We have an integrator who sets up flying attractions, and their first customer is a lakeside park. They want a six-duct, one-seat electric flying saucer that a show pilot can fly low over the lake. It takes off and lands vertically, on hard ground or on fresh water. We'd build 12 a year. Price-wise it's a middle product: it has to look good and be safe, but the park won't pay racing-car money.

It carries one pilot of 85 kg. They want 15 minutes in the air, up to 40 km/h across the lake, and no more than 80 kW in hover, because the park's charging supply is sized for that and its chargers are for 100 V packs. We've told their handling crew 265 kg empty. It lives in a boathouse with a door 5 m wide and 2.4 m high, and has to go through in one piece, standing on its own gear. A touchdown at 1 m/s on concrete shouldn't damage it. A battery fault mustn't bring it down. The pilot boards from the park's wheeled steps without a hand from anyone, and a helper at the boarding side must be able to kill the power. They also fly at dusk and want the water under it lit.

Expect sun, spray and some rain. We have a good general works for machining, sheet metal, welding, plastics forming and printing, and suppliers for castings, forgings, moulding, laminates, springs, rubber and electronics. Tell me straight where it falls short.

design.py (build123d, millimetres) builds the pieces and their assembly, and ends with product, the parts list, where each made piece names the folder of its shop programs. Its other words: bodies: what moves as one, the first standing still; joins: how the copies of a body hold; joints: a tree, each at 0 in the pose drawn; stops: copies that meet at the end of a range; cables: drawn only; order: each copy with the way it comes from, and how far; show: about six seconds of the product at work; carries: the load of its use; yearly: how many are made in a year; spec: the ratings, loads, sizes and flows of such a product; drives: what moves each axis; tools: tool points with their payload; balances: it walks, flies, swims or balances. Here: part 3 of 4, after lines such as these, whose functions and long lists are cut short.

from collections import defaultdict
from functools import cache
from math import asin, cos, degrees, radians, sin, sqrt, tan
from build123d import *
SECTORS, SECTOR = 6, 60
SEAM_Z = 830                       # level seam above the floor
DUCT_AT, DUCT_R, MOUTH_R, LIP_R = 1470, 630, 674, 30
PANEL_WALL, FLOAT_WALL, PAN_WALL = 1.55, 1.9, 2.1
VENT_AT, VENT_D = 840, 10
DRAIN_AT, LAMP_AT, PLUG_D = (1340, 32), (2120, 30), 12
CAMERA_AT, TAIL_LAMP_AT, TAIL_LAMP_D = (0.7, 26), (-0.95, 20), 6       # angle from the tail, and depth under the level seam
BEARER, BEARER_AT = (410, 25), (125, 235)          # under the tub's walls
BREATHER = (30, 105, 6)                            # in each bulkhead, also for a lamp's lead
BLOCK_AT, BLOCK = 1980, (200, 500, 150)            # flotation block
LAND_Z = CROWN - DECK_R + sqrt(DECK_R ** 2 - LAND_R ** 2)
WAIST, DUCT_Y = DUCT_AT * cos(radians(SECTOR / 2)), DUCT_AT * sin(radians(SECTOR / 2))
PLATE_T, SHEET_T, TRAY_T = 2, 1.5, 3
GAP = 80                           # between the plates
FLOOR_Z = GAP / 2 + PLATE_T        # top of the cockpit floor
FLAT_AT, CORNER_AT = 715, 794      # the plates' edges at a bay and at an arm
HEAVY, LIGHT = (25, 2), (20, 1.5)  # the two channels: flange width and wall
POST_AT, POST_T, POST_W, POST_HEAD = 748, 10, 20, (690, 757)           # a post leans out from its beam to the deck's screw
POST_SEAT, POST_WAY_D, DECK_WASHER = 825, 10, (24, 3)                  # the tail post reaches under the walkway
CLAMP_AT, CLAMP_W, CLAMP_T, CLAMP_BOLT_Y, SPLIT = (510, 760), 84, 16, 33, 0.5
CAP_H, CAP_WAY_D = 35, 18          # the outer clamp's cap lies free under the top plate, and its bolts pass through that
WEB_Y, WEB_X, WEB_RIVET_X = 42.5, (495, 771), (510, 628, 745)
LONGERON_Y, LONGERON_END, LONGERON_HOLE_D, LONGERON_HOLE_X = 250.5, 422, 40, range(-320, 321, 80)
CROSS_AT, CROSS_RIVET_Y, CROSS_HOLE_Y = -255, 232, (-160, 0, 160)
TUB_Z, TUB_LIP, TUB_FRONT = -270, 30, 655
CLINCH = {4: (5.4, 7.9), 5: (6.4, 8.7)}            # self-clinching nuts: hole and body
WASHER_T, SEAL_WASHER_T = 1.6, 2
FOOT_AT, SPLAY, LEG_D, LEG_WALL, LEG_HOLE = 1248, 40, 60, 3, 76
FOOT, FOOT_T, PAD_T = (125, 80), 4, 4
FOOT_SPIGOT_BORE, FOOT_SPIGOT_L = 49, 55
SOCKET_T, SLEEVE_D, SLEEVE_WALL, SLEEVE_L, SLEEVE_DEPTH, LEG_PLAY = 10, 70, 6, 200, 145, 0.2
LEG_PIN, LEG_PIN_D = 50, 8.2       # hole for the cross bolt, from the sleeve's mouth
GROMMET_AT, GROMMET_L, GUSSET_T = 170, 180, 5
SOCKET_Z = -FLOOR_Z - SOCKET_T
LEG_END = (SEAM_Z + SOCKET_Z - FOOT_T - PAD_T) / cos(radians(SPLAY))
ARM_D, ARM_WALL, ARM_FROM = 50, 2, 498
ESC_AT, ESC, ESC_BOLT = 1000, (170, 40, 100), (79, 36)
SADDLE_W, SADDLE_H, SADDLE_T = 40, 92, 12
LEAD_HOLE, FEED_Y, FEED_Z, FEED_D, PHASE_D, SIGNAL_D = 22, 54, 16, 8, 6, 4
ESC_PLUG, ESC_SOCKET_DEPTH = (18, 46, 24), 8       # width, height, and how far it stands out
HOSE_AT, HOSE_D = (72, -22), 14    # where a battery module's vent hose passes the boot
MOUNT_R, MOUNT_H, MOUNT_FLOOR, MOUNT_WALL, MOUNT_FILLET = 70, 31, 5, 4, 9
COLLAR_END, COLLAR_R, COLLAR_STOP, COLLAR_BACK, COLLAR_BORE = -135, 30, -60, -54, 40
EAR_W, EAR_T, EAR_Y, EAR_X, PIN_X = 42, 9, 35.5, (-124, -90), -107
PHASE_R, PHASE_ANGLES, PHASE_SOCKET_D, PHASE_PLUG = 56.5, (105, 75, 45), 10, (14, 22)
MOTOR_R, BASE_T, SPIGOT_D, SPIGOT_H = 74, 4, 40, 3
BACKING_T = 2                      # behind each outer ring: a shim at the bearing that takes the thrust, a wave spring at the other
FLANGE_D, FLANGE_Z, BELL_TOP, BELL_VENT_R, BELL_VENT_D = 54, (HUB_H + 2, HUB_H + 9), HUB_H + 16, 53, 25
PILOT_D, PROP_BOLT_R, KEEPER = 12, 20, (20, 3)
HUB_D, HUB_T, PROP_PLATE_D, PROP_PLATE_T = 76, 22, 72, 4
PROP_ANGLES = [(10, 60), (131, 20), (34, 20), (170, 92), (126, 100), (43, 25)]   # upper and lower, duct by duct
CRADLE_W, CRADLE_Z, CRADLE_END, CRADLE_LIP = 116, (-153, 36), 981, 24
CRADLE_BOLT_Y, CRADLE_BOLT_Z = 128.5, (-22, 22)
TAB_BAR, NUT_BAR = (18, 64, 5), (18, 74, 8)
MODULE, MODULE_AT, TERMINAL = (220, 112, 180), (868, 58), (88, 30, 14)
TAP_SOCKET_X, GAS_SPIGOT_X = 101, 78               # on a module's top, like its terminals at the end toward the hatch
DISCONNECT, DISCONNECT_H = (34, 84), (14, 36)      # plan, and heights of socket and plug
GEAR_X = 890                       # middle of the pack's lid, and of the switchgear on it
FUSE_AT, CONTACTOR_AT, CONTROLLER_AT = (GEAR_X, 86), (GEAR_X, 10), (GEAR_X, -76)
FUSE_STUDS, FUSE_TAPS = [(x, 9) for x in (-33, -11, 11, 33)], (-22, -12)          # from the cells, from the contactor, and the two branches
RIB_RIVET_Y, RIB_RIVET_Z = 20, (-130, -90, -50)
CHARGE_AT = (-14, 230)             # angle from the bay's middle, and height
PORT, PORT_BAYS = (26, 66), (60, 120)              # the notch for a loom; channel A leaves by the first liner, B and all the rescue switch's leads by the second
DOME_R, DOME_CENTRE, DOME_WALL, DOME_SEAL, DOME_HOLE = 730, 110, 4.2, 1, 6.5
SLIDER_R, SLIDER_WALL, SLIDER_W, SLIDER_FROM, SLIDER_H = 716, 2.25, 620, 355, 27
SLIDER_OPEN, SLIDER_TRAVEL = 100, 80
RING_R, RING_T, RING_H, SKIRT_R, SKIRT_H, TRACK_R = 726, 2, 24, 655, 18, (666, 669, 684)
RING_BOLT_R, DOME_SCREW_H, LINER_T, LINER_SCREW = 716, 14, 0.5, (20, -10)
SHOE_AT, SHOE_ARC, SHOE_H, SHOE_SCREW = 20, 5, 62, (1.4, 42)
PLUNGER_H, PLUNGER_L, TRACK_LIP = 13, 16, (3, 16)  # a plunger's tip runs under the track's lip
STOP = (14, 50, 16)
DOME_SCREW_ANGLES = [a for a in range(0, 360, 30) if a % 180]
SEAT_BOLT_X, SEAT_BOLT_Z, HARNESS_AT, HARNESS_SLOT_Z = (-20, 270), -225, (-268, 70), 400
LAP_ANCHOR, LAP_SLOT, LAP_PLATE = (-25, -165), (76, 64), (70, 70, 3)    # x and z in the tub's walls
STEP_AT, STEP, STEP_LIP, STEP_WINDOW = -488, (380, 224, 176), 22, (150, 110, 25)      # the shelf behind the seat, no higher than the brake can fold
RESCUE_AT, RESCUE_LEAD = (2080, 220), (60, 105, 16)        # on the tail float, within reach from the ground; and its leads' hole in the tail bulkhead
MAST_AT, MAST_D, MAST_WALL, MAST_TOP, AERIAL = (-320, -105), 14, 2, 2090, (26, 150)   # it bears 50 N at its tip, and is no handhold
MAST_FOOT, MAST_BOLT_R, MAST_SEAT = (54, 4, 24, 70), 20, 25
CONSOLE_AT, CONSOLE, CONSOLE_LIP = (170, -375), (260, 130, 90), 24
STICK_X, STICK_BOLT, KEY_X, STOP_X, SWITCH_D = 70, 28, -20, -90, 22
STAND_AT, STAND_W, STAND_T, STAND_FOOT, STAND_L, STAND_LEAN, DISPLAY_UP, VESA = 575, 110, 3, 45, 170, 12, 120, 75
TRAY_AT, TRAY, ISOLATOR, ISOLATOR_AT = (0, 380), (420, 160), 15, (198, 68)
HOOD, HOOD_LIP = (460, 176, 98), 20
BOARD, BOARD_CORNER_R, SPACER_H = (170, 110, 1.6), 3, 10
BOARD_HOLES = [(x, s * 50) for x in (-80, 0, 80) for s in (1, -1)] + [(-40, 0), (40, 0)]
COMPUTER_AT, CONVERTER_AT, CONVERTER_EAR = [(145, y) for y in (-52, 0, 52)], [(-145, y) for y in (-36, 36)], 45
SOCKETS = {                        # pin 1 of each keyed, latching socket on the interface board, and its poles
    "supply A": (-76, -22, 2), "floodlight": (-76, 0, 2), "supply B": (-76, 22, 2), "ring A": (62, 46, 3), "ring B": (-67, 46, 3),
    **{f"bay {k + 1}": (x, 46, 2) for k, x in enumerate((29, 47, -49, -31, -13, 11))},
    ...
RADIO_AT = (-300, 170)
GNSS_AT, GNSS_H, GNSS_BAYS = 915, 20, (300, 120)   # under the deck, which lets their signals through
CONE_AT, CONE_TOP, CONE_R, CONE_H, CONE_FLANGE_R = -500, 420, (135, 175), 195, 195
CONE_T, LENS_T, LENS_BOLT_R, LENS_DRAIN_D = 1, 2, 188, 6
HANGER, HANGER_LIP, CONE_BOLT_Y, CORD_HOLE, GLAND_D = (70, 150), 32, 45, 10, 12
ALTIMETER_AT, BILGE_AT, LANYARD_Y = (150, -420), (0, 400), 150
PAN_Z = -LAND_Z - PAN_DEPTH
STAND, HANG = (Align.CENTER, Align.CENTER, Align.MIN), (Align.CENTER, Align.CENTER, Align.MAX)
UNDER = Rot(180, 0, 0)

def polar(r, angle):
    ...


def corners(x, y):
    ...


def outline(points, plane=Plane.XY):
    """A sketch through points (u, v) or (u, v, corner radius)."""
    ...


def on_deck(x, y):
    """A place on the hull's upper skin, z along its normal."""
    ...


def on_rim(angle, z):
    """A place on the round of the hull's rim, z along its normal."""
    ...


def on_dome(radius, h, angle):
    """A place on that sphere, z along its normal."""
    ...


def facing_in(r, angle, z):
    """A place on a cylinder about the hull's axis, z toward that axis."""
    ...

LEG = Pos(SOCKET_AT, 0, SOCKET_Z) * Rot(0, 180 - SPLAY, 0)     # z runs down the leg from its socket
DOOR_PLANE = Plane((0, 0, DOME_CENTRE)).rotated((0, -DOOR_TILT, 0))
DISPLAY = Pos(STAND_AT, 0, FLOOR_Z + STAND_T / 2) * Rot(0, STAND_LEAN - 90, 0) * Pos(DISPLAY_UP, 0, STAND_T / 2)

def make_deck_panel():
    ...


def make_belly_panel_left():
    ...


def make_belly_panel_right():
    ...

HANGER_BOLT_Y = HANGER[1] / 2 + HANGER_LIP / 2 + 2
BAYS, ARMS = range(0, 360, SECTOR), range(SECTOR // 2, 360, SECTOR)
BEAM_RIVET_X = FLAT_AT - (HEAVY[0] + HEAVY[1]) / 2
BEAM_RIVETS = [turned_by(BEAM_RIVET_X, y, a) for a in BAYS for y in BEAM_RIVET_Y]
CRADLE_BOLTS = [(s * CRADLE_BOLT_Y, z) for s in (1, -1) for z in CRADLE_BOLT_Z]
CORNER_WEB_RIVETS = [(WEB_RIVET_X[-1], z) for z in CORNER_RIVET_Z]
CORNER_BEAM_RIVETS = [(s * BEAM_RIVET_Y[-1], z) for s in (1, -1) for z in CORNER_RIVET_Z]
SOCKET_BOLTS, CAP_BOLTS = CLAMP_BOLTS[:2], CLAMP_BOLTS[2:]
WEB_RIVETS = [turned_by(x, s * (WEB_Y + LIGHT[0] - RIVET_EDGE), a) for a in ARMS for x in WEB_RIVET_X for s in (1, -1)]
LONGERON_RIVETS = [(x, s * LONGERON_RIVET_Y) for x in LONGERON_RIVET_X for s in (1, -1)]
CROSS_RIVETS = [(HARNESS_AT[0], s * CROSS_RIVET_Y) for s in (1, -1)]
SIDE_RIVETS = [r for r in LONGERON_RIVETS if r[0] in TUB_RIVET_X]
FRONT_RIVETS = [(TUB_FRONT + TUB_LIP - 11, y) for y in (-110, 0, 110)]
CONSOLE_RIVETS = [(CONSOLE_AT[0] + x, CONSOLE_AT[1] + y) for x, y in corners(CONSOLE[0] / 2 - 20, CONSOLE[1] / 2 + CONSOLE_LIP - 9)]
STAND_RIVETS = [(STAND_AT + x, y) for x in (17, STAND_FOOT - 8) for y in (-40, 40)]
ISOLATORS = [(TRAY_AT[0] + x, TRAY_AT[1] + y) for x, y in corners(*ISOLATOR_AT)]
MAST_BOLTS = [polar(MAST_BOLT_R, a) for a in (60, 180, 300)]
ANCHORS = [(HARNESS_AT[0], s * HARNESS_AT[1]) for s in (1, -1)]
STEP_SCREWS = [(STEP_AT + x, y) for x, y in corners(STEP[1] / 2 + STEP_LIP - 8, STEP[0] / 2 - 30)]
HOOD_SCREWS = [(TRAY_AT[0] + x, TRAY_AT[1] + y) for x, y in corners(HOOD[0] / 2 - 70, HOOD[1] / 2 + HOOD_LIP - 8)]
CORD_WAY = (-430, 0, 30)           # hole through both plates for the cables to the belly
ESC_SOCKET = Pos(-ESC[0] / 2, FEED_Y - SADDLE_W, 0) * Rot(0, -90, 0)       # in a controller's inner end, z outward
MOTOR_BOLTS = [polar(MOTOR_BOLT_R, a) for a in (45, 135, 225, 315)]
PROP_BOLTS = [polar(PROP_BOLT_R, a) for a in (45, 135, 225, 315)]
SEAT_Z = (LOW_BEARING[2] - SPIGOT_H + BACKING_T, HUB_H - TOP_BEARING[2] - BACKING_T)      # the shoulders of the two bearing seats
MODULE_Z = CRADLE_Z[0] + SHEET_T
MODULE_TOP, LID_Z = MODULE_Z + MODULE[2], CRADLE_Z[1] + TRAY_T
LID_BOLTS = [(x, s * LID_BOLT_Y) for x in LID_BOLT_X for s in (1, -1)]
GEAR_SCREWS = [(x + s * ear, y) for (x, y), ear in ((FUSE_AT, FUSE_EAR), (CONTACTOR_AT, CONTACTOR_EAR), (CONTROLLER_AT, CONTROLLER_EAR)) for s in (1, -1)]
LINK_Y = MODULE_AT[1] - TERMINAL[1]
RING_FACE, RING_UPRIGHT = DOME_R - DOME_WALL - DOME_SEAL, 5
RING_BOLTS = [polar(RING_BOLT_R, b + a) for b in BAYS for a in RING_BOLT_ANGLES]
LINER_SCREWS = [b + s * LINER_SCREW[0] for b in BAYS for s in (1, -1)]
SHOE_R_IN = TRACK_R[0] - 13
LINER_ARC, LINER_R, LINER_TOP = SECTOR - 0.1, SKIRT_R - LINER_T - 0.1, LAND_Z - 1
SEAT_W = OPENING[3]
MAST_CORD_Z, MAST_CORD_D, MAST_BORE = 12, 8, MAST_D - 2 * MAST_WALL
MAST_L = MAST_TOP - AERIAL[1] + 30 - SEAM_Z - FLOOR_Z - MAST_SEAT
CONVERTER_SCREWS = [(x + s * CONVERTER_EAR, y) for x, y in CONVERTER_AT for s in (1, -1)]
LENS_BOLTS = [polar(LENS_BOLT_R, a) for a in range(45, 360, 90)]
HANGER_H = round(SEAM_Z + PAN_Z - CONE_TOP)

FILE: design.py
def clinch_nut(d):
    shank, body = CLINCH[d][0] / 2, CLINCH[d][1] / 2
    with BuildPart() as p:
        revolve(outline([(d / 2, -0.9), (shank, -0.9), (shank, 0), (body, 0), (body, 2), (d / 2, 2)], Plane.XZ), Axis.Z)
    return p.part


def make_gland():
    r = GLAND_D / 2
    with BuildPart() as p:
        revolve(outline([(0, -8), (r, -8), (r, 5.5), (8.35, 5.5), (8.35, 17), (r, 22), (0, 22)], Plane.XZ), Axis.Z)
        with BuildSketch():
            RegularPolygon(7.5, 6, major_radius=False)
        extrude(amount=3.5)
        Hole(3.25)
    return p.part


EYE_Z = 17


def make_eye_bolt():
    with BuildPart() as p:
        revolve(outline([(0, -13), (3, -13), (3, 0), (8.5, 0), (8.5, 3), (4, 6), (0, 6)], Plane.XZ), Axis.Z)
        with Locations(Pos(0, 0, EYE_Z) * Rot(90, 0, 0)):
            Torus(11, 3)
    return p.part


def make_insert():
    with BuildPart() as p:
        Cylinder(3, 8, align=HANG)
        Hole(2.5)
    return p.part


# ---------------------------------------------------------------- putting it together
# Every screw without a lock nut has a nylon locking patch, except in plastics and at the cells' terminals; it is not drawn
HULL = Pos(0, 0, SEAM_Z)
UP, DOWN, OUT, IN, LEFT, RIGHT = (0, 0, 1), (0, 0, -1), (1, 0, 0), (-1, 0, 0), (0, 1, 0), (0, -1, 0)
HERE, ALONG_X, UPRIGHT = Location(), Plane.YZ.location, Plane.XZ.location
NOSE, TAIL = 0, 180                # their bays
PLACES, JOINS, ORDER, BODIES, JOINTS, DRIVES = defaultdict(list), [], [], {"frame": []}, [], []


def about(angle):
    return Rot(0, 0, angle)


def point(at, xyz=(0, 0, 0)):
    return [round(v, 2) for v in (HULL * at * Pos(*xyz)).position]


def heading(at, way):
    return [round(v, 5) for v in ((at * Pos(*way)).position - at.position).normalized()]


def path(at, *moves):
    return [[round(v, 3) for v in (at * Pos(*move)).position - at.position] for move in moves]


def fit(steps, piece, places, way=UP, seen_from=HERE, travel=None):
    """Places copies of a piece in the hull, adds the step that brings them in from that way, and gives their names."""
    names = []
    for at in places if isinstance(places, list) else [places]:
        PLACES[piece].append(HULL * at)
        names.append(f"{piece}-{len(PLACES[piece])}")
    steps.append({"put": list(names), "from": heading(seen_from, way), "travel": travel or 700})
    return names


def fit_along(steps, piece, place, seen_from, *moves):
    """A copy that leaves its place by those straight moves."""
    names = fit([], piece, place)
    steps.append({"put": list(names), "path": path(seen_from, *moves)})
    return names


def drive_in(steps, piece, places, travel=None):
    """Fasteners with parallel axes; each goes in along its own."""
    places = places if isinstance(places, list) else [places]
    return fit(steps, piece, places, UP, places[0], travel or 30)


def together(steps, count):
    """The last steps bring the parts of one bought unit: they go in as one."""
    for _ in range(count - 1):
        steps[-2]["put"] += steps.pop()["put"]


def bring(steps, name, built, way=UP, seen_from=HERE, travel=None, **words):
    """Brings in a group that was built aside."""
    ORDER.append({"group": name, "steps": built})
    steps.append({"put": ["@" + name], **(words or {"from": heading(seen_from, way), "travel": travel or 700})})


def join(how, first, second):
    """Joins each copy of the first list to each of the second."""
    JOINS.extend([a, b, how] for a in first for b in second)


def fit_console(steps):
    built, top = [], Pos(*CONSOLE_AT, FLOOR_Z + CONSOLE[2])
    fit(built, "Console", Pos(*CONSOLE_AT, FLOOR_Z))
    fit(built, "Side stick", top * Pos(STICK_X, 0, -PLATE_T), DOWN)
    drive_in(built, "Button screw M4x8", [top * Pos(STICK_X + x, y) for x, y in corners(STICK_BOLT, STICK_BOLT)])
    fit(built, "Key switch", top * Pos(KEY_X, 0))
    fit(built, "Stop button", top * Pos(STOP_X, 0))
    drive_in(built, "Panel nut", [top * Pos(x, 0, -PLATE_T) * UNDER for x in (KEY_X, STOP_X)], 100)
    bring(steps, "console", built)
    drive_in(steps, "Rivet 4x4", [Pos(*r, FLOOR_Z + PLATE_T) for r in CONSOLE_RIVETS])


def fit_floor(steps):
    """The top plate, with all that is fastened to it from below."""
    built, under = [], lambda xy: Pos(*xy, GAP / 2) * UNDER
    plate = fit(built, "Top plate", Pos(0, 0, GAP / 2))
    join("press", drive_in(built, "Clinch nut M5", [under(xy) for xy in STEP_SCREWS + HOOD_SCREWS]), plate)
    for a in BAYS:
        fit(built, "Tail post" if a == TAIL else "Post", about(a) * UPRIGHT)
    drive_in(built, "Cap screw M5x16", [under(polar(BEAM_RIVET_X, a)) for a in BAYS])
    join("press", drive_in(built, "Floor bush", Pos(*CORD_WAY[:2], FLOOR_Z)), plate)
    fit(built, "Isolator", [Pos(*xy, FLOOR_Z) for xy in ISOLATORS])
    foot = fit(built, "Mast foot", Pos(*MAST_AT, FLOOR_Z))
    join("press", drive_in(built, "Cord bush", Pos(*MAST_AT, FLOOR_Z + MAST_CORD_Z) * Rot(-90, 0, 0) * Pos(0, 0, MAST_FOOT[2] / 2)), foot)
    drive_in(built, "Button screw M4x8", [under(xy) for xy in ISOLATORS])
    drive_in(built, "Button screw M4x6", [under((MAST_AT[0] + x, MAST_AT[1] + y)) for x, y in MAST_BOLTS])
    fit_console(built)
    fit(built, "Display stand", HERE)
    drive_in(built, "Rivet 4x5", [Pos(*r, FLOOR_Z + STAND_T) for r in STAND_RIVETS])
    fit(built, "Display", DISPLAY, UP, DISPLAY)
    drive_in(built, "Button screw M4x8", [DISPLAY * Pos(*c, -STAND_T) * UNDER for c in corners(VESA / 2, VESA / 2)])
    bring(steps, "floor", built)
    return plate


LEGS = {30: "Red leg", 150: "Black leg", 270: "Blue leg"}


def lap_anchor(side, out):
    """On a lap anchor's axis, that far out from the tub's inside; z points outward."""
    return Pos(LAP_ANCHOR[0], side * (SEAT_W + out), LAP_ANCHOR[1]) * Rot(-90 * side, 0, 0)


def bolt_through(steps, angle, piece, places, top):
    """Two bolts down through the frame at an arm, and through its leg's socket if it has one."""
    arm = about(angle)
    drive_in(steps, "Washer M8", [arm * Pos(*xy, top) for xy in places])
    drive_in(steps, piece, [arm * Pos(*xy, top + WASHER_T) for xy in places], 120)
    if angle not in LEGS:
        drive_in(steps, "Washer M8", [arm * Pos(*xy, -FLOOR_Z) * UNDER for xy in places])
    drive_in(steps, "Lock nut M8", [arm * Pos(*xy, SOCKET_Z if angle in LEGS else -FLOOR_Z - WASHER_T) * UNDER for xy in places])


def fit_frame(steps):
    """The centre frame, bonded and riveted; gives its top plate."""
    bottom = fit(steps, "Bottom plate", Pos(0, 0, -FLOOR_Z))
    join("press", drive_in(steps, "Floor bush", Pos(*CORD_WAY[:2], -FLOOR_Z) * UNDER), bottom)
    channels, cleats = [], {}
    for a in ARMS:
        for s, side in ((1, HERE), (-1, UNDER)):
            built, arm = [], about(a) * side
            web = fit(built, "Arm web", arm * Pos(0, WEB_Y, 0))
            cleats[a, s] = fit(built, "Corner cleat", arm, LEFT, arm)
            join("glue", cleats[a, s], web)
            drive_in(built, "Rivet 4x3", [arm * Pos(x, WEB_Y, z) * Rot(90, 0, 0) for x, z in CORNER_WEB_RIVETS])
            bring(steps, f"arm web {a} {'left' if s > 0 else 'right'}", built)
            channels += web
    for a in BAYS:
        built = []
        beam = fit(built, "Beam", about(a) * Pos(FLAT_AT, 0, 0) * about(90))
        join("glue", fit(built, "Nut bar", [about(a) * Pos(FLAT_AT - HEAVY[1] - NUT_BAR[2], s * CRADLE_BOLT_Y, 0) * ALONG_X for s in (1, -1)], IN, about(a)), beam)
        bring(steps, f"beam {a}", built, OUT, about(a))
        join("glue", [cleats[(a - s * SECTOR // 2) % 360, s][0] for s in (1, -1)], beam)
        drive_in(steps, "Rivet 4x3.5", [about(a) * Pos(FLAT_AT, y, z) * ALONG_X for y, z in CORNER_BEAM_RIVETS])
        channels += beam
    channels += fit(steps, "Longeron", [side * Pos(0, LONGERON_Y, 0) for side in (HERE, UNDER)])
    channels += fit(steps, "Cross beam", Pos(CROSS_AT, 0, 0) * about(90))
    tub = fit(steps, "Tub", HERE, DOWN)
    join("glue", tub, bottom + [drive_in(steps, "Anchor plate", lap_anchor(s, SHEET_T))[0] for s in (1, -1)])
    drive_in(steps, "Rivet 4x3.5", [Pos(*r, -GAP / 2) for r in FRONT_RIVETS])
    drive_in(steps, "Rivet 4x5", [Pos(*r, -FLOOR_Z - SHEET_T) * UNDER for r in SIDE_RIVETS])
    drive_in(steps, "Rivet 4x3.5", [Pos(*r, -FLOOR_Z) * UNDER for r in WEB_RIVETS + LONGERON_RIVETS if r not in SIDE_RIVETS])
    drive_in(steps, "Rivet 4x4", [Pos(*r, -FLOOR_Z) * UNDER for r in BEAM_RIVETS + CROSS_RIVETS])
    # The sockets set the gap between the plates, and the bond line takes up the channels' tolerance
    join("glue", fit(steps, "Arm socket", [about(a) * Pos(CLAMP_AT[0], 0, 0) * ALONG_X for a in ARMS])
         + fit(steps, "Arm clamp", [about(a) * UNDER * Pos(CLAMP_AT[1], 0, 0) * ALONG_X for a in ARMS]), bottom)
    top = fit_floor(steps)
    join("glue", channels, bottom + top)
    drive_in(steps, "Rivet 4x3.5", [Pos(*r, FLOOR_Z) for r in WEB_RIVETS + LONGERON_RIVETS])
    drive_in(steps, "Rivet 4x4", [Pos(*r, FLOOR_Z) for r in BEAM_RIVETS + CROSS_RIVETS])
    for a in LEGS:
        built = []
        plate = fit(built, "Socket plate", about(a) * Pos(0, 0, SOCKET_Z))
        sleeve = fit(built, "Sleeve", about(a) * LEG, DOWN)
        upright = about(a) * Pos(0, GUSSET_T / 2, SOCKET_Z) * UPRIGHT
        gusset = fit(built, "Gusset", upright, OUT, about(a)) + fit(built, "Heel", upright, IN, about(a))
        join("weld", sleeve + gusset, plate)
        join("weld", gusset, sleeve)
        bring(steps, f"leg socket {a}", built, DOWN)
    for a in ARMS:
        bolt_through(steps, a, "Cap screw M8x110" if a in LEGS else "Cap screw M8x100", SOCKET_BOLTS, FLOOR_Z)
    return top


TERMINAL_X, TERMINAL_Z, POLE_Y = MODULE_AT[0] - TERMINAL[0], MODULE_TOP + TERMINAL[2], MODULE_AT[1] + TERMINAL[1]


def fit_pack(steps, angle):
    """Each part lifts, and moves aside of the post; that way it also leaves by the hatch."""
    bay, built = about(angle), []
    aside = lambda lift, y: (bay, (0, 0, lift), (0, y, 0), (0, 0, 400))
    for s in (1, -1):
        fit_along(steps, "Battery module", bay * Pos(MODULE_AT[0], s * MODULE_AT[1], MODULE_Z) * about(180), *aside(MODULE[2] + 10, s * 20))
    lid = fit(built, "Pack lid", bay * Pos(0, 0, CRADLE_Z[1]))
    join("press", drive_in(built, "Clinch nut M4", [bay * Pos(*xy, CRADLE_Z[1]) * UNDER for xy in GEAR_SCREWS]), lid)
    join("glue", fit(built, "Pack pad", bay * Pos(GEAR_X, 0, CRADLE_Z[1]) * UNDER, DOWN), lid)
    for piece, xy in (("Fuse", FUSE_AT), ("Contactor", CONTACTOR_AT), ("Pack controller", CONTROLLER_AT)):
        fit(built, piece, bay * Pos(*xy, LID_Z))
    drive_in(built, "Button screw M4x8", [bay * Pos(*xy, LID_Z + 3) for xy in GEAR_SCREWS])
    bring(steps, f"pack lid {angle}", built, path=path(*aside(40, 160)))
    drive_in(steps, "Button screw M5x8", [bay * Pos(*xy, LID_Z) for xy in LID_BOLTS])
    for s in (1, -1):
        pole = bay * Pos(TERMINAL_X, s * POLE_Y, TERMINAL_Z) * about(-90 * s)
        fit(steps, "Cable lug", pole)
        join("press", drive_in(steps, "Cap screw M6x10", pole * Pos(0, 0, PLATE_T)), fit(steps, "Terminal boot", pole))
    socket = fit_along(steps, "Disconnect socket", bay * Pos(TERMINAL_X, 0, TERMINAL_Z), *aside(40, 100))
    drive_in(steps, "Cap screw M6x10", [bay * Pos(TERMINAL_X, s * LINK_Y, TERMINAL_Z + PLATE_T) for s in (1, -1)])
    join("press", fit_along(steps, "Service disconnect", bay * Pos(TERMINAL_X, 0, TERMINAL_Z + DISCONNECT_H[0]), *aside(30, 100)), socket)


def fit_bay(steps, angle):
    """Cradle, rib and battery pack of one bay; gives what is bonded to its lower skin, and what to its upper."""
    bay, built, tail = about(angle), [], angle == TAIL
    cradle = fit(built, "Cradle", bay)
    join("press", drive_in(built, "Clinch nut M5", [bay * Pos(*xy, CRADLE_Z[1] - SHEET_T) * UNDER for xy in LID_BOLTS]), cradle)
    cleat = fit(built, "Cleat", bay, OUT, bay)
    drive_in(built, "Rivet 4x3", [bay * Pos(CRADLE_END + 2 * SHEET_T, RIB_RIVET_Y, z) * ALONG_X for z in RIB_RIVET_Z])
    web = fit(built, "Tail rib" if tail else "Rib", bay * UPRIGHT, RIGHT, bay)
    join("glue", web, cleat + cradle)
    join("glue", fit(built, "Flotation block", bay * Pos(BLOCK_AT, 0, 0), LEFT, bay), web)
    halves = [bay * Pos(WAIST, 0, 0) * about(turn) for turn in (0, 180)]
    bulkhead = [fit(built, "Tail bulkhead" if tail else "Bulkhead", half * ALONG_X, LEFT, half)[0] for half in halves]
    join("glue", bulkhead, web)
    bring(steps, f"bay {angle}", built, OUT, bay)
    for s in (1, -1):
        fit(steps, "Tab bar", bay * Pos(FLAT_AT + SHEET_T, s * CRADLE_BOLT_Y, 0) * ALONG_X, (0, s, 0), bay, 30)
    drive_in(steps, "Cap screw M6x16", [bay * Pos(FLAT_AT + SHEET_T + TAB_BAR[2], y, z) * ALONG_X for y, z in CRADLE_BOLTS])
    fit_pack(steps, angle)
    if not tail:
        return web + bulkhead, web + bulkhead
    face, core = fit(steps, "Walkway face", bay), fit(steps, "Walkway core", bay)
    join("glue", face, web + core + ["Tail post-1"])
    return web + bulkhead, core + bulkhead


def fit_panels(steps, side, piece):
    """The ring of belly panels or of deck panels: every other one brings two straps, on which the rest then lap. Gives panels and straps."""
    panels, straps = {}, {}
    for a in [*BAYS[::2], *BAYS[1::2]]:
        built = []
        panels[a] = fit(built, piece(a), about(a) * side)
        for arm in ((a - SECTOR // 2) % 360, a + SECTOR // 2) if a in BAYS[::2] else ():
            straps[arm] = fit(built, "Leg strap" if side is UNDER and arm in LEGS else "Seam strap", about(arm) * side, DOWN, side)
        if side is HERE and a in GNSS_BAYS:
            join("glue", fit(built, "Satellite receiver", about(a) * RECEIVER, DOWN), panels[a])
        if len(built) > 1:
            bring(steps, panels[a][0].lower(), built, UP, side)
        else:
            steps.append({**built[0], "from": heading(side, UP)})
    for arm in ARMS:
        join("glue", straps[arm], panels[arm - SECTOR // 2] + panels[(arm + SECTOR // 2) % 360])
    return [panels[a] for a in BAYS], straps


def fit_float(steps, angle, side, piece):
    """A float is bonded up on the bench with its horns; gives it, and them."""
    built, at, horns = [], about(angle) * side, []
    middle = fit(built, piece, at)
    for hand in ("left", "right"):
        lap = fit(built, f"Horn strap {hand}", at, DOWN, side)
        horns += fit(built, f"End horn {hand}" if angle in (NOSE, TAIL) else f"Horn {hand}", at, UP, side)
        join("glue", lap, middle + horns[-1:])
    if piece == "Upper tail float":
        spot = at * on_deck(*RESCUE_AT)        # the nut is bonded under the skin, so that the switch unscrews from above
        join("glue", drive_in(built, "Panel nut", spot * Pos(0, 0, -FLOAT_WALL - 0.02) * UNDER, 100), middle)
        drive_in(built, "Rescue switch", spot, 60)
    bring(steps, middle[0].lower(), built, UP, side)
    return middle, horns


RECEIVER = on_deck(GNSS_AT, 0) * Pos(0, 0, -PANEL_WALL - 0.1 - GNSS_H)
LIGHTS = {"Nose lamp": (NOSE, on_deck(*LAMP_AT)), "Tail camera": (TAIL, on_rim(*CAMERA_AT)), "Tail lamp": (TAIL, on_rim(*TAIL_LAMP_AT))}


def fit_shells(steps, ribs):
    """Gives the belly panels, and the straps behind their seams."""
    belly, straps = fit_panels(steps, UNDER, lambda a: "Belly panel left" if a - SECTOR // 2 in LEGS else "Belly panel right")
    lower, lower_horns = zip(*[fit_float(steps, a, UNDER, {NOSE: "Lower end float", TAIL: "Lower tail float"}.get(a, "Lower float")) for a in BAYS])
    formers = [fit(steps, "Panel former", [about(a) * side * about(SECTOR / 2) * Pos(DUCT_AT, 0, 0) * about(190.5) for side in (HERE, UNDER)])
               + fit(steps, "Float former", about(a)) for a in BAYS]
    deck, _ = fit_panels(steps, HERE, lambda a: "Deck panel")
    drive_in(steps, "Deck washer", [about(a) * Pos(POST_AT, 0, LAND_Z) for a in BAYS])
    drive_in(steps, "Cap screw M5x20", [about(a) * Pos(POST_AT, 0, LAND_Z + DECK_WASHER[1]) for a in BAYS])
    upper, upper_horns = zip(*[fit_float(steps, a, HERE, {NOSE: "Upper end float", TAIL: "Upper tail float"}.get(a, "Upper float")) for a in BAYS])
    for k, a in enumerate(BAYS):
        join("glue", formers[k][:2], belly[k] + deck[k])
        join("glue", formers[k][2:], lower[k] + upper[k] + lower_horns[k] + upper_horns[k])
        join("glue", ribs[k][0], belly[k] + lower[k])
        join("glue", ribs[k][1], deck[k] + upper[k])
        horns = [upper_horns[k - 1][0], lower_horns[k - 1][1], upper_horns[k][1], lower_horns[k][0]]
        join("glue", fit(steps, "Rim strip", about(a - SECTOR), OUT, about(a - SECTOR / 2)), upper[k] + lower[k] + upper[k - 1] + lower[k - 1] + horns)
        join("press", drive_in(steps, "Drain plug", about(a) * UNDER * on_deck(*DRAIN_AT)), lower[k])
        join("press", drive_in(steps, "Vent", about(a) * on_deck(VENT_AT, 0)), deck[k])
    for piece, (a, at) in LIGHTS.items():
        join("glue", drive_in(steps, piece, about(a) * UNDER * at), lower[a // SECTOR])
    return sum(belly, []), straps


def fit_leg(steps, angle, sleeve, strap):
    built, axis = [], about(angle) * LEG
    join("glue", fit(steps, "Grommet", axis * Pos(0, 0, GROMMET_AT), UP, axis), sleeve + strap)
    foot = fit(built, "Foot", about(angle) * Pos(FOOT_AT, 0, PAD_T - SEAM_Z))
    spigot = fit(built, "Foot spigot", axis * Pos(0, 0, LEG_END - FOOT_SPIGOT_L))
    join("weld", foot, spigot)
    join("glue", fit(built, LEGS[angle], axis, DOWN, axis), spigot + foot)
    join("glue", fit(built, "Foot pad", about(angle) * Pos(FOOT_AT, 0, -SEAM_Z), DOWN), foot)
    bring(steps, f"leg {angle}", built, UP, axis)
    for piece, side in (("Cap screw M8x85", 1), ("Lock nut M8", -1)):
        pin = axis * Pos(0, 0, SLEEVE_L - LEG_PIN) * Rot(90 * side, 0, 0) * Pos(0, 0, SLEEVE_D / 2)
        fit_along(steps, piece, pin, about(angle), (0, -90 * side, 0), (0, 0, -122), (-200, 0, 0), (0, 0, -200))


def rotor_frames(angle, lower):
    """Where a motor's base and its rotor stand, z away from the mount."""
    axis, side = about(angle) * Pos(DUCT_AT, 0, 0), (UNDER if lower else HERE) * Pos(0, 0, MOUNT_H)
    return axis * side, axis * about(PROP_ANGLES[angle // SECTOR][lower] - angle) * side


def rotor_name(angle, lower):
    return f"{'lower' if lower else 'upper'} rotor {angle // SECTOR + 1}"


def fit_bearing(steps, size, at):
    """Both rings come from the shaft's free end; gives the outer and the inner one."""
    rings = [fit(steps, f"Bearing {size} {ring} ring", at, DOWN, at) for ring in ("outer", "inner")]
    together(steps, 2)
    return rings


def fit_motor(steps, angle, lower):
    """One motor on its half of the mount."""
    (fixed, turning), name, built, rotor = rotor_frames(angle, lower), rotor_name(angle, lower), [], []
    base = fit(built, "Motor base", fixed)
    core = fit(built, "Stator core", fixed, UP, fixed)
    winding = fit(built, "Stator winding", fixed)
    together(built, 2)
    join("glue", core, base)
    # The upper motor's thrust pulls on its 6002, the lower one's pushes on its 6003: that outer ring lies on a shim and is set in
    # retaining compound, while the other slides on a wave spring. Each bearing is pressed on by its inner ring
    fit(built, "Shim 6003" if lower else "Wave spring 6003", fixed * Pos(0, 0, SEAT_Z[1]), UP, fixed)
    bell = fit(rotor, "Bell", turning)
    shaft = fit(rotor, "Shaft", turning, DOWN, turning)
    top, inner = fit_bearing(rotor, 6003, fixed * Pos(0, 0, SEAT_Z[1] + BACKING_T))
    ring = fit(rotor, "Magnet ring", turning, DOWN, turning)
    join("glue", ring, bell)
    bring(built, name, rotor, UP, fixed)
    fit(built, "Wave spring 6002" if lower else "Shim 6002", fixed * Pos(0, 0, SEAT_Z[0] - BACKING_T), DOWN, fixed)
    low, low_inner = fit_bearing(built, 6002, fixed * Pos(0, 0, -SPIGOT_H))
    inner += low_inner
    join("glue", top if lower else low, base)
    join("press", shaft, bell + inner)
    keeper = turning * Pos(0, 0, -SPIGOT_H) * UNDER
    BODIES[name] = bell + shaft + ring + inner + drive_in(built, "Keeper", keeper) + drive_in(built, "Button screw M6x12", keeper * Pos(0, 0, KEEPER[1]))
    fit(built, "Motor mount", fixed * Pos(0, 0, -MOUNT_H), DOWN, fixed)
    drive_in(built, "Cap screw M6x16", [fixed * Pos(*b, -MOUNT_FLOOR) * UNDER for b in MOTOR_BOLTS])
    join("press", fit(built, "Motor plug", fixed * Pos(0, 0, -MOUNT_FLOOR), DOWN, fixed), winding)
    bring(steps, name.replace("rotor", "motor"), built, UP, fixed)
    JOINTS.append({"name": name, "type": "hinge", "on": "frame", "moves": name, "at": point(fixed), "axis": UP})
    DRIVES.append({"joint": name, "by": core + ring, "rated": 27, "peak": 43, "speed": 3500 * 6})     # hover takes 21.5 N m at 2700 rpm, top speed 36


def fit_arm(steps, angle):
    arm, built, controllers = about(angle), [], []
    tube = fit(built, "Arm", arm)
    for s in (1, -1):
        join("press", drive_in(built, "Lead bush", arm * Pos(ESC_AT, 0, 0) * Rot(90 * s, 0, 0) * Pos(0, 0, ARM_D / 2)), tube)
    for lower in (0, 1):
        fit_motor(built, angle, lower)
    for side in (arm, arm * UNDER):
        drive_in(built, "Cap screw M5x16", [side * Pos(DUCT_AT + x, EAR_Y, EAR_T) for x in EAR_X])
        drive_in(built, "Button screw M5x8", side * Pos(DUCT_AT + PIN_X, 0, COLLAR_R))
    for side in (arm, arm * UNDER):
        fit(built, "Saddle", [side * Pos(ESC_AT + s * ESC_BOLT[0], 0, 0) * Rot(0, 90, 0) for s in (1, -1)], LEFT, side)
        controllers.append((fit(built, "Speed controller", side * Pos(ESC_AT, SADDLE_W, 0), LEFT, side), side * Pos(ESC_AT, SADDLE_W, 0) * ESC_SOCKET))
    for side in (arm, arm * UNDER):
        drive_in(built, "Cap screw M5x100", [side * Pos(ESC_AT + s * ESC_BOLT[0], SADDLE_W + 10, ESC_BOLT[1]) * Rot(-90, 0, 0) for s in (1, -1)], 140)
    join("glue", fit(built, "Arm boot", arm * Pos(DUCT_AT - DUCT_R, 0, 0) * ALONG_X, IN, arm), tube)
    bring(steps, f"arm {angle}", built, path=path(arm, (355, 0, 0), (0, 0, 700)))
    drive_in(steps, "Cap screw M8x20", arm * Pos(CLAMP_AT[0], 0, FLOOR_Z))
    fit_along(steps, "Clamp cap", arm * Pos(CLAMP_AT[1], 0, 0) * ALONG_X, arm, (50, 0, 0), (0, 0, 400))
    bolt_through(steps, angle, "Cap screw M8x100", CAP_BOLTS, CAP_H)
    for controller, socket in controllers:
        join("press", fit_along(steps, "Controller plug", socket, arm, (-ESC_SOCKET_DEPTH - 4, 0, 0), (0, 0, 400)), controller)


def spin(angle, lower):
    """1 for a propeller that turns anticlockwise, seen from above."""
    return 1 if (angle // SECTOR + lower) % 2 else -1


def fit_propeller(steps, angle, lower):
    hub = rotor_frames(angle, lower)[1] * Pos(0, 0, BELL_TOP)
    blades = hub * Pos(0, 0, HUB_T / 2) * (UNDER if lower else HERE)
    BODIES[rotor_name(angle, lower)] += (
        fit(steps, "Propeller CCW" if spin(angle, lower) > 0 else "Propeller CW", blades, UP, hub, 300)
        + drive_in(steps, "Propeller plate", hub * Pos(0, 0, HUB_T))
        + drive_in(steps, "Button screw M6x40", [hub * Pos(*b, HUB_T + PROP_PLATE_T) for b in PROP_BOLTS], 60))


TRAY_TOP = Pos(*TRAY_AT, FLOOR_Z + ISOLATOR + TRAY_T)
MAST_Z = FLOOR_Z + MAST_SEAT

def fit_cockpit(steps, floor):
    built, liner_screws = [], [facing_in(SKIRT_R + RING_T, a, LAND_Z + LINER_SCREW[1]) * UNDER for a in LINER_SCREWS]
    ring = fit(built, "Dome ring", HERE)
    for at in liner_screws:
        join("press", drive_in(built, "Clinch nut M4", at), ring)
    bring(steps, "dome ring", built)
    drive_in(steps, "Button screw M5x12", [Pos(*b, LAND_Z + RING_T) for b in RING_BOLTS])
    for x, y in RING_BOLTS:
        for piece, under in (("Washer M5", 0), ("Lock nut M5", 1)):
            steps.append({"put": fit([], piece, Pos(x, y, LAND_Z - PANEL_WALL - under) * UNDER), "path": [[0, 0, -30], [-x / 6, -y / 6, 0], [0, 0, 400]]})
    for a in BAYS:
        built, socket = [], facing_in(LINER_R, a + CHARGE_AT[0], CHARGE_AT[1])
        liner = fit(built, "Port liner" if a in PORT_BAYS else "Liner", about(a))
        if a in PORT_BAYS:
            join("glue", fit(built, "Port grommet", about(a) * Pos(LINER_R + LINER_T / 2 - 0.1, 0, FLOOR_Z), DOWN), liner)
        drive_in(built, "Charge socket", socket * Pos(0, 0, 0.12), 40)
        drive_in(built, "Panel nut", socket * Pos(0, 0, -LINER_T) * UNDER, 40)
        bring(steps, f"liner {a}", built, IN, about(a), 30)
        for s in (1, -1):
            drive_in(steps, "Button screw M4x6", facing_in(LINER_R, a + s * LINER_SCREW[0], LAND_Z + LINER_SCREW[1]))
    built = []
    tray = fit(built, "Avionics tray", TRAY_TOP * Pos(0, 0, -TRAY_T))
    join("press", drive_in(built, "Clinch nut M4", [TRAY_TOP * Pos(*xy, -TRAY_T) * UNDER for xy in CONVERTER_SCREWS]), tray)
    drive_in(built, "Spacer", [TRAY_TOP * Pos(*c) for c in BOARD_HOLES])
    fit(built, "Interface board", TRAY_TOP * Pos(0, 0, SPACER_H))
    drive_in(built, "Button screw M3x6", [TRAY_TOP * Pos(*c, SPACER_H + BOARD[2]) for c in BOARD_HOLES])
    join("glue", fit(built, "Flight computer", [TRAY_TOP * Pos(*xy) for xy in COMPUTER_AT]), tray)
    fit(built, "Converter", [TRAY_TOP * Pos(*xy) for xy in CONVERTER_AT])
    drive_in(built, "Button screw M4x8", [TRAY_TOP * Pos(*xy, 3) for xy in CONVERTER_SCREWS])
    bring(steps, "avionics", built)
    drive_in(steps, "Button screw M4x8", [TRAY_TOP * Pos(*c) for c in corners(*ISOLATOR_AT)])
    fit(steps, "Hood", Pos(*TRAY_AT, FLOOR_Z))
    drive_in(steps, "Button screw M5x8", [Pos(*xy, FLOOR_Z + SHEET_T) for xy in HOOD_SCREWS])
    join("glue", fit(steps, "Radio", Pos(*RADIO_AT, FLOOR_Z)), floor)
    fit(steps, "Seat", HERE, travel=1000)
    for s in (1, -1):
        drive_in(steps, "Button screw M8x16", [Pos(x, s * (SEAT_W + SHEET_T), SEAT_BOLT_Z) * Rot(-90 * s, 0, 0) for x in SEAT_BOLT_X])
    steps.append({"put": fit([], "Harness", HERE), "in_place": "threaded"})
    drive_in(steps, "Cap screw M10x20", [Pos(*xy, FLOOR_Z + 4) for xy in ANCHORS])
    steps.append({"put": fit([], "Lock nut M10", [Pos(*xy, GAP / 2 - HEAVY[1]) * UNDER for xy in ANCHORS]), "path": [[0, 0, -25], [-40, 0, 0], [0, 0, -500]]})
    for s in (1, -1):
        drive_in(steps, "Cap screw M10x25", lap_anchor(s, -4) * UNDER, 80)
        drive_in(steps, "Lock nut M10", lap_anchor(s, SHEET_T + LAP_PLATE[2]))
    fit_along(steps, "Step", Pos(STEP_AT, 0, FLOOR_Z) * about(90), HERE, (0, 0, 80), (25, 0, 0), (0, 0, 700))
    drive_in(steps, "Button screw M5x8", [Pos(*xy, FLOOR_Z + TRAY_T) for xy in STEP_SCREWS])
    return ring


def fit_canopy(steps, ring):
    built, slider, track = [], about(SLIDER_OPEN), Pos(TRACK_R[1] + STOP[0] / 2 + 0.5, 0, LAND_Z + RING_T)
    ends = ((SLIDER_OPEN, -1), (SLIDER_OPEN + SLIDER_TRAVEL, 1))
    join("glue", fit(steps, "End stop", [about(a + s * (SHOE_AT + SHOE_ARC / 2)) * track * Pos(0, s * STOP[1] / 2) for a, s in ends]), ring)
    moving = fit(built, "Access panel", slider)
    locks = [facing_in(TRACK_R[0], SLIDER_OPEN + s * SHOE_AT, LAND_Z + PLUNGER_H) for s in (-1, 1)]
    for s, lock in zip((-1, 1), locks):
        at = slider * about(s * SHOE_AT)
        shoe, insert = fit(built, "Shoe", at, IN, at), drive_in(built, "Insert", lock * Pos(0, 0, TRACK_R[0] - SHOE_R_IN))
        join("press", insert, shoe)
        moving += shoe + insert + [drive_in(built, "Tapping screw", at * on_dome(SLIDER_R, SHOE_SCREW[1], e * SHOE_SCREW[0]))[0] for e in (-1, 1)]
    bring(steps, "access panel", built)
    BODIES["access panel"] = moving + [drive_in(steps, "Spring plunger", lock * Pos(0, 0, PLUNGER_L), 330)[0] for lock in locks]
    JOINTS.append({"name": "access panel", "type": "hinge", "on": "frame", "moves": "access panel", "at": point(Pos(0, 0, LAND_Z)), "axis": UP,
                   "range": [0, SLIDER_TRAVEL], "holds_by": ["Spring plunger-1", "Dome ring-1"]})
    join("glue", fit(steps, "Dome seal", HERE), ring)
    for a in DOME_SCREW_ANGLES:
        join("glue", drive_in(steps, "Nylon washer", on_dome(DOME_R, DOME_SCREW_H, a) * Pos(0, 0, RING_FACE - DOME_R - 0.1)), ring)
    join("glue", fit(steps, "Dome", HERE), fit(steps, "Door trim", HERE, UP, DOOR_PLANE.location))
    for a in DOME_SCREW_ANGLES:
        drive_in(steps, "Nylon washer", on_dome(DOME_R, DOME_SCREW_H, a))
        drive_in(steps, "Button screw M5x12", on_dome(DOME_R, DOME_SCREW_H, a) * Pos(0, 0, 1))
    mast = fit(steps, "Mast", Pos(*MAST_AT, MAST_Z), travel=1300)
    join("glue", mast, ["Mast foot-1"] + fit(steps, "Aerial", Pos(*MAST_AT, MAST_TOP - SEAM_Z - AERIAL[1])))


PAN_IN, CONE = PAN_Z + PAN_WALL, Pos(CONE_AT, 0, PAN_Z - HANGER_H - CONE_T) * UNDER


def fit_pan(steps, belly):
    lamp, built = [], []
    fit(lamp, "Cone", CONE)
    fit(lamp, "Floodlight", CONE, DOWN)
    hanger, crown = fit(lamp, "Hanger", Pos(CONE_AT, 0, PAN_Z) * UNDER), PAN_Z - HANGER_H + PLATE_T
    drive_in(lamp, "Button screw M6x14", [Pos(CONE_AT, s * CONE_BOLT_Y, crown) for s in (1, -1)], 100)
    join("press", drive_in(lamp, "Lamp bush", Pos(CONE_AT, 0, crown)), hanger)
    fit(lamp, "Cone lens", CONE * Pos(0, 0, CONE_H), DOWN)
    drive_in(lamp, "Button screw M4x10", [CONE * Pos(*xy, CONE_H + LENS_T) for xy in LENS_BOLTS])
    drive_in(lamp, "Lock nut M4", [CONE * Pos(*xy, CONE_H - CONE_T) * UNDER for xy in LENS_BOLTS])
    pan = fit(built, "Belly pan", UNDER * Pos(0, 0, LAND_Z))
    join("glue", fit(built, "Bearer", [Pos(BEARER_AT[0], s * BEARER_AT[1], (PAN_IN + TUB_Z) / 2) * UPRIGHT for s in (1, -1)]), pan)
    join("glue", fit(built, "Altimeter", Pos(*ALTIMETER_AT, PAN_IN)) + fit(built, "Bilge sensor", Pos(*BILGE_AT, PAN_IN)), pan)
    join("press", drive_in(built, "Drain plug", Pos(0, 0, PAN_Z) * UNDER), pan)
    drive_in(built, "Gland", Pos(CONE_AT, 0, PAN_Z) * UNDER)
    drive_in(built, "Gland nut", Pos(CONE_AT, 0, PAN_IN))
    eyes, bolts = [[(CONE_AT, s * y) for s in (1, -1)] for y in (LANYARD_Y, HANGER_BOLT_Y)]
    drive_in(built, "Sealing washer", [Pos(*xy, PAN_Z) * UNDER for xy in eyes])
    drive_in(built, "Eye bolt", [Pos(*xy, PAN_Z - SEAL_WASHER_T) * UNDER for xy in eyes])
    drive_in(built, "Washer M6", [Pos(*xy, PAN_IN) for xy in eyes])
    drive_in(built, "Lock nut M6", [Pos(*xy, PAN_IN + WASHER_T) for xy in eyes])
    bring(built, "floodlight", lamp, DOWN)
    drive_in(built, "Sealing washer", [Pos(*xy, PAN_IN) for xy in bolts])
    drive_in(built, "Cap screw M6x16", [Pos(*xy, PAN_IN + SEAL_WASHER_T) for xy in bolts])
    drive_in(built, "Lock nut M6", [Pos(*xy, PAN_Z - PLATE_T) * UNDER for xy in bolts])
    bring(steps, "belly pan", built, DOWN)
    join("glue", pan, belly)


def build():
    steps = []
    floor = fit_frame(steps)
    for a in ARMS:
        fit_arm(steps, a)
    belly, straps = fit_shells(steps, [fit_bay(steps, a) for a in BAYS])
    for k, a in enumerate(LEGS):
        fit_leg(steps, a, [f"Sleeve-{k + 1}"], straps[a])
    fit_canopy(steps, fit_cockpit(steps, floor))
    fit_pan(steps, belly)
    for a in ARMS:
        for lower in (0, 1):
            fit_propeller(steps, a, lower)
    ORDER.extend(steps)


build()


# ---------------------------------------------------------------- cables
# 100 V: six packs of two 12S modules (89 V nominal), 150 A in hover and 370 A for seconds at peak. The service disconnect, with the
#   300 A main fuse, joins the two modules. Plus runs through the contactor to the fuse block, minus through the pack controller's
#   shunt, in 25 mm2. Each branch has a 160 A slow fuse and 16 mm2, for 185 A at peak. A pack feeds the two upper, or the two lower,
#   speed controllers of opposite ducts, and its own controller commands just these. They turn opposite ways, so a lost pack leaves
#   roll, pitch and yaw balanced, and the thrust at 1.45 times the weight (1.67 with all). Three 10 mm2 phase leads and the
#   thermistor's pair run from each controller, inside the arm, to the motor's plug. All is silicone-insulated.
# Taps: the fuse block feeds the pack controller through 30 A (charging from the socket in the liner, and a 5 A fused outlet for a
#   converter) and takes its precharge line through 5 A. A pack controller lives on its own pack.
# 12 V: two channels, A and B, each with a 150 W converter (on the packs of bays 2 and 3), a stop loop, half of the side stick, a
#   satellite receiver and a CAN bus. Computers and contactor coils draw on both through diodes. Every socket has its own fuse.
# Stop: each loop passes its own pole of key switch, stop button and rescue switch. The rescue switch's leads are mica-wrapped, to
#   outlast a fire in the tail's pack, over which they pass. Either loop alone holds all six coils, 0.17 A
#   each, and a capacitor at each bay's socket bridges 50 ms; no program lies between. The pack controller precharges, and then
#   passes its trunk on to the coil; the six do so in turn, 0.2 s apart. The fuses of bays and loops are slow, for the capacitors'
#   charge and the coils' pull-in. Two more poles of the key switch the converters on.
# CAN: buses A and B each run as one line from the stick, past the three computers, through all six pack controllers, opposite ways
#   round, and end in 120 ohm in the stick and in the last plug. Display, radio, altimeter and bilge sensor share a slow third bus,
#   the receivers have serial lines and give the heading between them, and the camera feeds the display. No motor has a brake or encoder.
# Gas: a hose leads from each module's sealed case through an arm's boot, overboard into the rotors' wash.
# The looms lie low behind the liners, under the dome ring, and are tied to the floor; the ties are not drawn
CABLES = []
PLUS, MINUS, DATA = "#b3261e rubber", "black rubber", "dark grey rubber"
LOOM_Z, WELL_Z = FLOOR_Z + 8, TUB_Z - 15


def cable(d, finish, *points):
    """A cable from corner to corner, bent round each at a little over three diameters."""
    p, through = [Vector(*q) for q in points], []
    ways = [(b - a).normalized() for a, b in zip(p, p[1:])]
    for k in range(1, len(p) - 1):
        cut = 3.1 * d * tan(radians(ways[k - 1].get_angle(ways[k])) / 2)
        through += [(p[k] - ways[k - 1] * cut, ways[k - 1]), (p[k] + ways[k] * cut, ways[k])]
    through = [(p[0], ways[0]), *through, (p[-1], ways[-1])]
    CABLES.append({"d": d, "finish": finish, "through": [["frame", point(Pos(q)), [round(v, 4) for v in way]] for q, way in through]})


def seen(at, *points):
    return [tuple((at * Pos(*q)).position) for q in points]


def ring(r, start, end, z):
    """Corners along the cable ring behind the liners."""
    way = 1 if end >= start else -1
    return [(*polar(r, a), z) for a in range(start, end + way, 10 * way)]


def up_from(x, y, z, top):
    return [(x, y, z), (x, y, top)]


def to_controller(angle, side, z, top):
    """Down behind the duct wall and through the boot to a speed controller's plug."""
    drop = DUCT_AT - DUCT_R - 31 + z * 0.55
    return seen(about(angle), (drop, side * FEED_Y, top), (drop, side * FEED_Y, z), (ESC_AT - ESC[0] / 2 - ESC_PLUG[2], side * FEED_Y, z))


PACK_SOCKETS = ("trunk", "charge", "A in", "A out", "B in", "B out", "converter", "taps", "coil", "near", "far", "cells 1", "cells -1")
LOOM_R, FEEDER_R = 663, (671, 679, 687)


def pack_socket(bay, name, top):
    return seen(about(bay), *up_from(CONTROLLER_AT[0] - 42 + 7 * PACK_SOCKETS.index(name), CONTROLLER_AT[1] + 16, LID_Z + 36, top))


def wire_pack(angle):
    bay, lug_z, k = about(angle), TERMINAL_Z + 5, angle // SECTOR
    fuse = [(FUSE_AT[0] + x, FUSE_AT[1] + y, LID_Z + 34) for x, y in FUSE_STUDS]
    contactor = [(CONTACTOR_AT[0], CONTACTOR_AT[1] + y, LID_Z + 72) for y in (-14, 14)]
    shunt = [(CONTROLLER_AT[0] + x, CONTROLLER_AT[1] - 14, LID_Z + 40) for x in (-42, 42)]
    for finish, s, stud in ((PLUS, 1, fuse[0]), (MINUS, -1, shunt[0])):
        cable(10, finish, *seen(bay, (TERMINAL_X, s * (POLE_Y + 23), lug_z), *up_from(TERMINAL_X, s * (POLE_Y + 62), lug_z, 120), *up_from(*stud, 120)[::-1]))
    for stud, end, top in ((fuse[0], contactor[0], 160), (fuse[1], contactor[1], 146)):
        cable(10, PLUS, *seen(bay, *up_from(*stud, top), *up_from(*end, top)[::-1]))
    side, lane = -1 if k % 2 else 1, FEEDER_R[k % 3]       # side of the arm: the lower or the upper motor's controller
    for finish, d, near, far, z, top, layer in (
            (PLUS, FEED_D, *[seen(bay, *up_from(*stud, 180)) for stud in fuse[2:]], FEED_Z, 180, FEED_D),
            (MINUS, FEED_D, *[seen(bay, *up_from(*shunt[1], h)) for h in (135, 195)], -FEED_Z, 135, 0),
            (DATA, SIGNAL_D, pack_socket(angle, "near", 155), pack_socket(angle, "far", 208), 0, 155, FEED_D + 6)):
        cable(d, finish, *near, *to_controller(angle - SECTOR / 2, side, z, top))
        cable(d, finish, *far, (*polar(lane, angle + 20), 125 + layer), *ring(lane, angle + 30, angle + 130, LOOM_Z + layer), (*polar(lane, angle + 140), 85 + layer),
              *to_controller(angle + 150, side, z, 85 + layer))
    cable(6, PLUS, *seen(bay * facing_in(LINER_R, *CHARGE_AT), (0, 0, -28), (0, 0, -70)), *pack_socket(angle, "charge", CHARGE_AT[1])[::-1])
    cable(6, PLUS, *seen(bay, *up_from(FUSE_AT[0] + FUSE_TAPS[0], FUSE_AT[1] + FUSE_TAPS[1], LID_Z + 30, 130)), *pack_socket(angle, "taps", 130)[::-1])
    cable(3, DATA, *pack_socket(angle, "coil", 92), *seen(bay, (GEAR_X + 48, -30, 92), (GEAR_X + 48, CONTACTOR_AT[1], 80), (GEAR_X + 30, CONTACTOR_AT[1], 80)))
    for s in (1, -1):
        taps = up_from(MODULE_AT[0] - TAP_SOCKET_X, s * MODULE_AT[1], MODULE_TOP + 8, 128 + 5 * s)
        cable(SIGNAL_D, DATA, *seen(bay, *taps), *pack_socket(angle, f"cells {s}", 128 + 5 * s)[::-1])
        y, z, wall = -s * HOSE_AT[0], HOSE_AT[1], DUCT_AT - DUCT_R
        cable(HOSE_D, MINUS, *seen(bay, *up_from(MODULE_AT[0] - GAS_SPIGOT_X, s * MODULE_AT[1], TERMINAL_Z, 165)),
              *seen(about(angle + s * SECTOR / 2), (wall - 44, y, 165), (wall - 44, y, z), (wall + 26, y, z), (wall + 42, y, z - 16)))


def wire_motor(angle, lower):
    side, plug_z = about(angle) * (UNDER if lower else HERE), MOUNT_H - MOUNT_FLOOR - PHASE_PLUG[1] + 6
    leads = ((PHASE_D, PLUS, 2.5, 0, 11.5, 22), (PHASE_D, MINUS, -3.5, 4, 5, 16), (PHASE_D, "#d9b321 rubber", -3.5, -4, 5, 10), (2, DATA, 6, 5, 17, 32))
    for (d, finish, dx, z, y, corner), a in zip(leads, (*PHASE_ANGLES, 90)):
        cable(d, finish, *seen(side, (ESC_AT + dx, SADDLE_W, z), (ESC_AT + dx, y, z), (DUCT_AT + COLLAR_BACK + 6, y, z)),
              *seen(side * Pos(DUCT_AT, 0, plug_z), (*polar(corner, a), 0), (*polar(PHASE_R - PHASE_PLUG[0] / 2, a), 0)))


def from_board(socket, top):
    x, y, _ = SOCKETS[socket]
    return seen(TRAY_TOP, *up_from(x, y, SPACER_H + BOARD[2], top))


HOOD_END, UNDER_HOOD = HOOD[0] / 2 + 15, FLOOR_Z + 73


def out_of_cockpit(lane, angle):
    """From the hood's end through a liner's port, and round the ring to a bay."""
    way = -1 if cos(radians(angle)) > 0 else 1     # the first port serves the front bays, the second the rear ones
    port, z = PORT_BAYS[way > 0], FLOOR_Z + 7 + 4.5 * lane
    end = port + way * (way * (angle - port) % 360) - 10
    return [(-way * HOOD_END, TRAY_AT[1] + 60 - 5 * lane, UNDER_HOOD), (*polar(560, port), z), *ring(LOOM_R, port, end, z), *seen(about(angle), (730, -100, z + 40))]


def along_bay(lane, angle, y):
    """From the hood's end through a bay and its bulkhead, to its flotation block."""
    z, over = BREATHER[1], BLOCK[2] / 2 + 10
    return [*out_of_cockpit(lane, angle), *seen(about(angle), (830, -100, 228), (950, y, 228), (1040, y, 228), (1040, y, z), (1400, y, z), (1800, y, over))]


def aft(lane):
    """From the hood's end to the floor under the step."""
    return [(-HOOD_END, TRAY_AT[1] - 30 - 4.5 * lane, UNDER_HOOD), (CORD_WAY[0] - 18 + 4.5 * lane, 235, LOOM_Z + 25)]


def to_belly(k):
    x, y = polar(7, 120 * k)
    return [(CORD_WAY[0] + x, y, LOOM_Z + 25), (CORD_WAY[0] + x, y, WELL_Z)]


def to_console(lane):
    """From under the step to the console's open end."""
    return [(CORD_WAY[0] + 22 - 4.5 * lane, -215, LOOM_Z + 25), (-300, CONSOLE_AT[1] + 25 - 10 * lane, LOOM_Z)]


def wire_bays():
    for k, a in enumerate(BAYS):
        cable(4, DATA, *from_board(f"bay {k + 1}", 50), *out_of_cockpit(k % 3, a), *pack_socket(a, "trunk", 112)[::-1])
    for k, (channel, port, (x, y)) in enumerate(zip("AB", PORT_BAYS, CONVERTER_AT)):
        cable(4, DATA, *from_board(f"ring {channel}", 50), *out_of_cockpit(3, port), *pack_socket(port, f"{channel} in", 118)[::-1])
        step, top = SECTOR * (2 * k - 1), 216 + 6 * k
        for a in range(port, port + 5 * step, step):
            cable(4, DATA, *pack_socket(a, f"{channel} out", top), (*polar(780, a + step / 2), top), *pack_socket(a + step, f"{channel} in", top)[::-1])
        cable(4, PLUS, *seen(TRAY_TOP, *up_from(x - 25, y + 5, 26, 60)), *out_of_cockpit(4, port), *pack_socket(port, "converter", 124)[::-1])
        cable(4, PLUS, *seen(TRAY_TOP, *up_from(x + 28, y + 5, 26, 42)), *from_board(f"supply {channel}", 42)[::-1])
        cable(4, DATA, *from_board(f"receiver {channel}", 55), *out_of_cockpit(5, GNSS_BAYS[k]), *seen(about(GNSS_BAYS[k]) * RECEIVER, (-90, -100, 8), (0, -70, 8), (0, -38, 8)))
    for socket, piece, lane, y, stem in (("lamp", "Nose lamp", 6, -BREATHER[0], 12), ("camera", "Tail camera", 6, -BREATHER[0], 12), ("tail lamp", "Tail lamp", 7, BREATHER[0], 8)):
        (a, at), over = LIGHTS[piece], BLOCK[2] / 2 + 10
        cable(4, DATA, *from_board(socket, 62), *along_bay(lane, a, y), *seen(about(a),
                                                                                (BLOCK_AT + BLOCK[0] / 2 + 25, y, over)), *seen(about(a) * UNDER * at, (0, 0, -40), (0, 0, -stem)))


def wire_cockpit():
    for k, (x, y) in enumerate(COMPUTER_AT):
        cable(5, DATA, *from_board(f"computer {k + 1}", 45), *seen(TRAY_TOP, *up_from(x - 28, y, 26, 45)[::-1]))
    cable(4, DATA, *from_board("radio", 55), aft(10)[0], *up_from(RADIO_AT[0] + 30, RADIO_AT[1] + 8, FLOOR_Z + 24, UNDER_HOOD)[::-1])
    cable(3, MINUS, *up_from(RADIO_AT[0] + 30, RADIO_AT[1] - 8, FLOOR_Z + 24, 90), (MAST_AT[0], 120, FLOOR_Z + MAST_CORD_Z),
          *up_from(*MAST_AT, FLOOR_Z + MAST_CORD_Z, MAST_Z + MAST_L))
    for k, (socket, end) in enumerate((("altimeter", (ALTIMETER_AT[0] - 30, ALTIMETER_AT[1], PAN_IN + 26)), ("bilge", (BILGE_AT[0] - 10, BILGE_AT[1], PAN_IN + 18)),
                                       ("floodlight", (CONE_AT, 0, PAN_Z - HANGER_H - CONE_T)))):
        cable(4, DATA, *from_board(socket, 55), *aft(k), *to_belly(k), *up_from(*end, WELL_Z)[::-1])
    under = lambda x, y, z, low=LOOM_Z: [(CONSOLE_AT[0] + x, CONSOLE_AT[1] + y, h) for h in (FLOOR_Z + CONSOLE[2] - z, low)]
    rescue = lambda lane, x, y: [*along_bay(lane, TAIL, RESCUE_LEAD[0] + 4 * lane - 38), *seen(about(TAIL) * on_deck(*RESCUE_AT), (x, y, -54), (x, y, -40))]      # lanes 8 to 11
    for k, (channel, s, (x, y)) in enumerate(zip("AB", (1, -1), CONVERTER_AT)):
        cable(4, DATA, *from_board(f"stick {channel}", 55), *aft(6 + k), *to_console(5 * k), *under(STICK_X, 20 * s, 45 + PLATE_T)[::-1])
        cable(3, PLUS, *from_board(f"stop {channel}", 55), *aft(8 + k), *to_console(1 + 3 * k), *under(KEY_X + 5, 4 * s, 40)[::-1])
        cable(3, PLUS, *under(KEY_X - 5, 4 * s, 40, LOOM_Z + 8), *under(STOP_X + 5, 4 * s, 40, LOOM_Z + 8)[::-1])
        cable(3, PLUS, *under(STOP_X - 5, 4 * s, 40), *to_console(2 + k)[::-1], aft(3 + k)[1], *rescue(8 + k, 4 * s, -5)[1:])
        cable(3, PLUS, *from_board(f"stop {channel}", 50), *rescue(10 + k, 4 * s, 5))
        cable(3, DATA, *seen(TRAY_TOP, *up_from(x - 5, y + 5, 26, 45)), *aft(5 + 6 * k), *to_console(7 * k - 1), *under(KEY_X, 7 * s, 40)[::-1])
    cable(4, DATA, *from_board("display", 55), (HOOD_END, TRAY_AT[1] - 47, UNDER_HOOD), (STAND_AT - 40, 230, UNDER_HOOD), *seen(DISPLAY, (0, 150, 12), (0, 115, 12)))
    for s in (1, -1):              # lanyards catch the cone if its hanger fails
        cable(3, "steel", (CONE_AT, s * LANYARD_Y, PAN_Z - SEAL_WASHER_T - EYE_Z - 6), (CONE_AT, s * (CONE_FLANGE_R + 20), PAN_Z - 50), (CONE_AT, s * (CONE_FLANGE_R + 20), PAN_Z - 140),
              *seen(CONE, (0, -s * LENS_BOLT_R, CONE_H - 25), (0, -s * LENS_BOLT_R, CONE_H + LENS_T)))


for a in BAYS:
    wire_pack(a)
for a in ARMS:
    wire_motor(a, 0)
    wire_motor(a, 1)
wire_bays()
wire_cockpit()


def copies(piece, shape):
    return [at * shape for at in PLACES[piece]]


if __name__ == "__main__":
    assembly = Compound(children=[
        *copies("Deck panel", make_deck_panel()),  # Deck panel
        *copies("Belly panel left", make_belly_panel_left()),  # Belly panel left
        *copies("Belly panel right", make_belly_panel_right()),  # Belly panel right
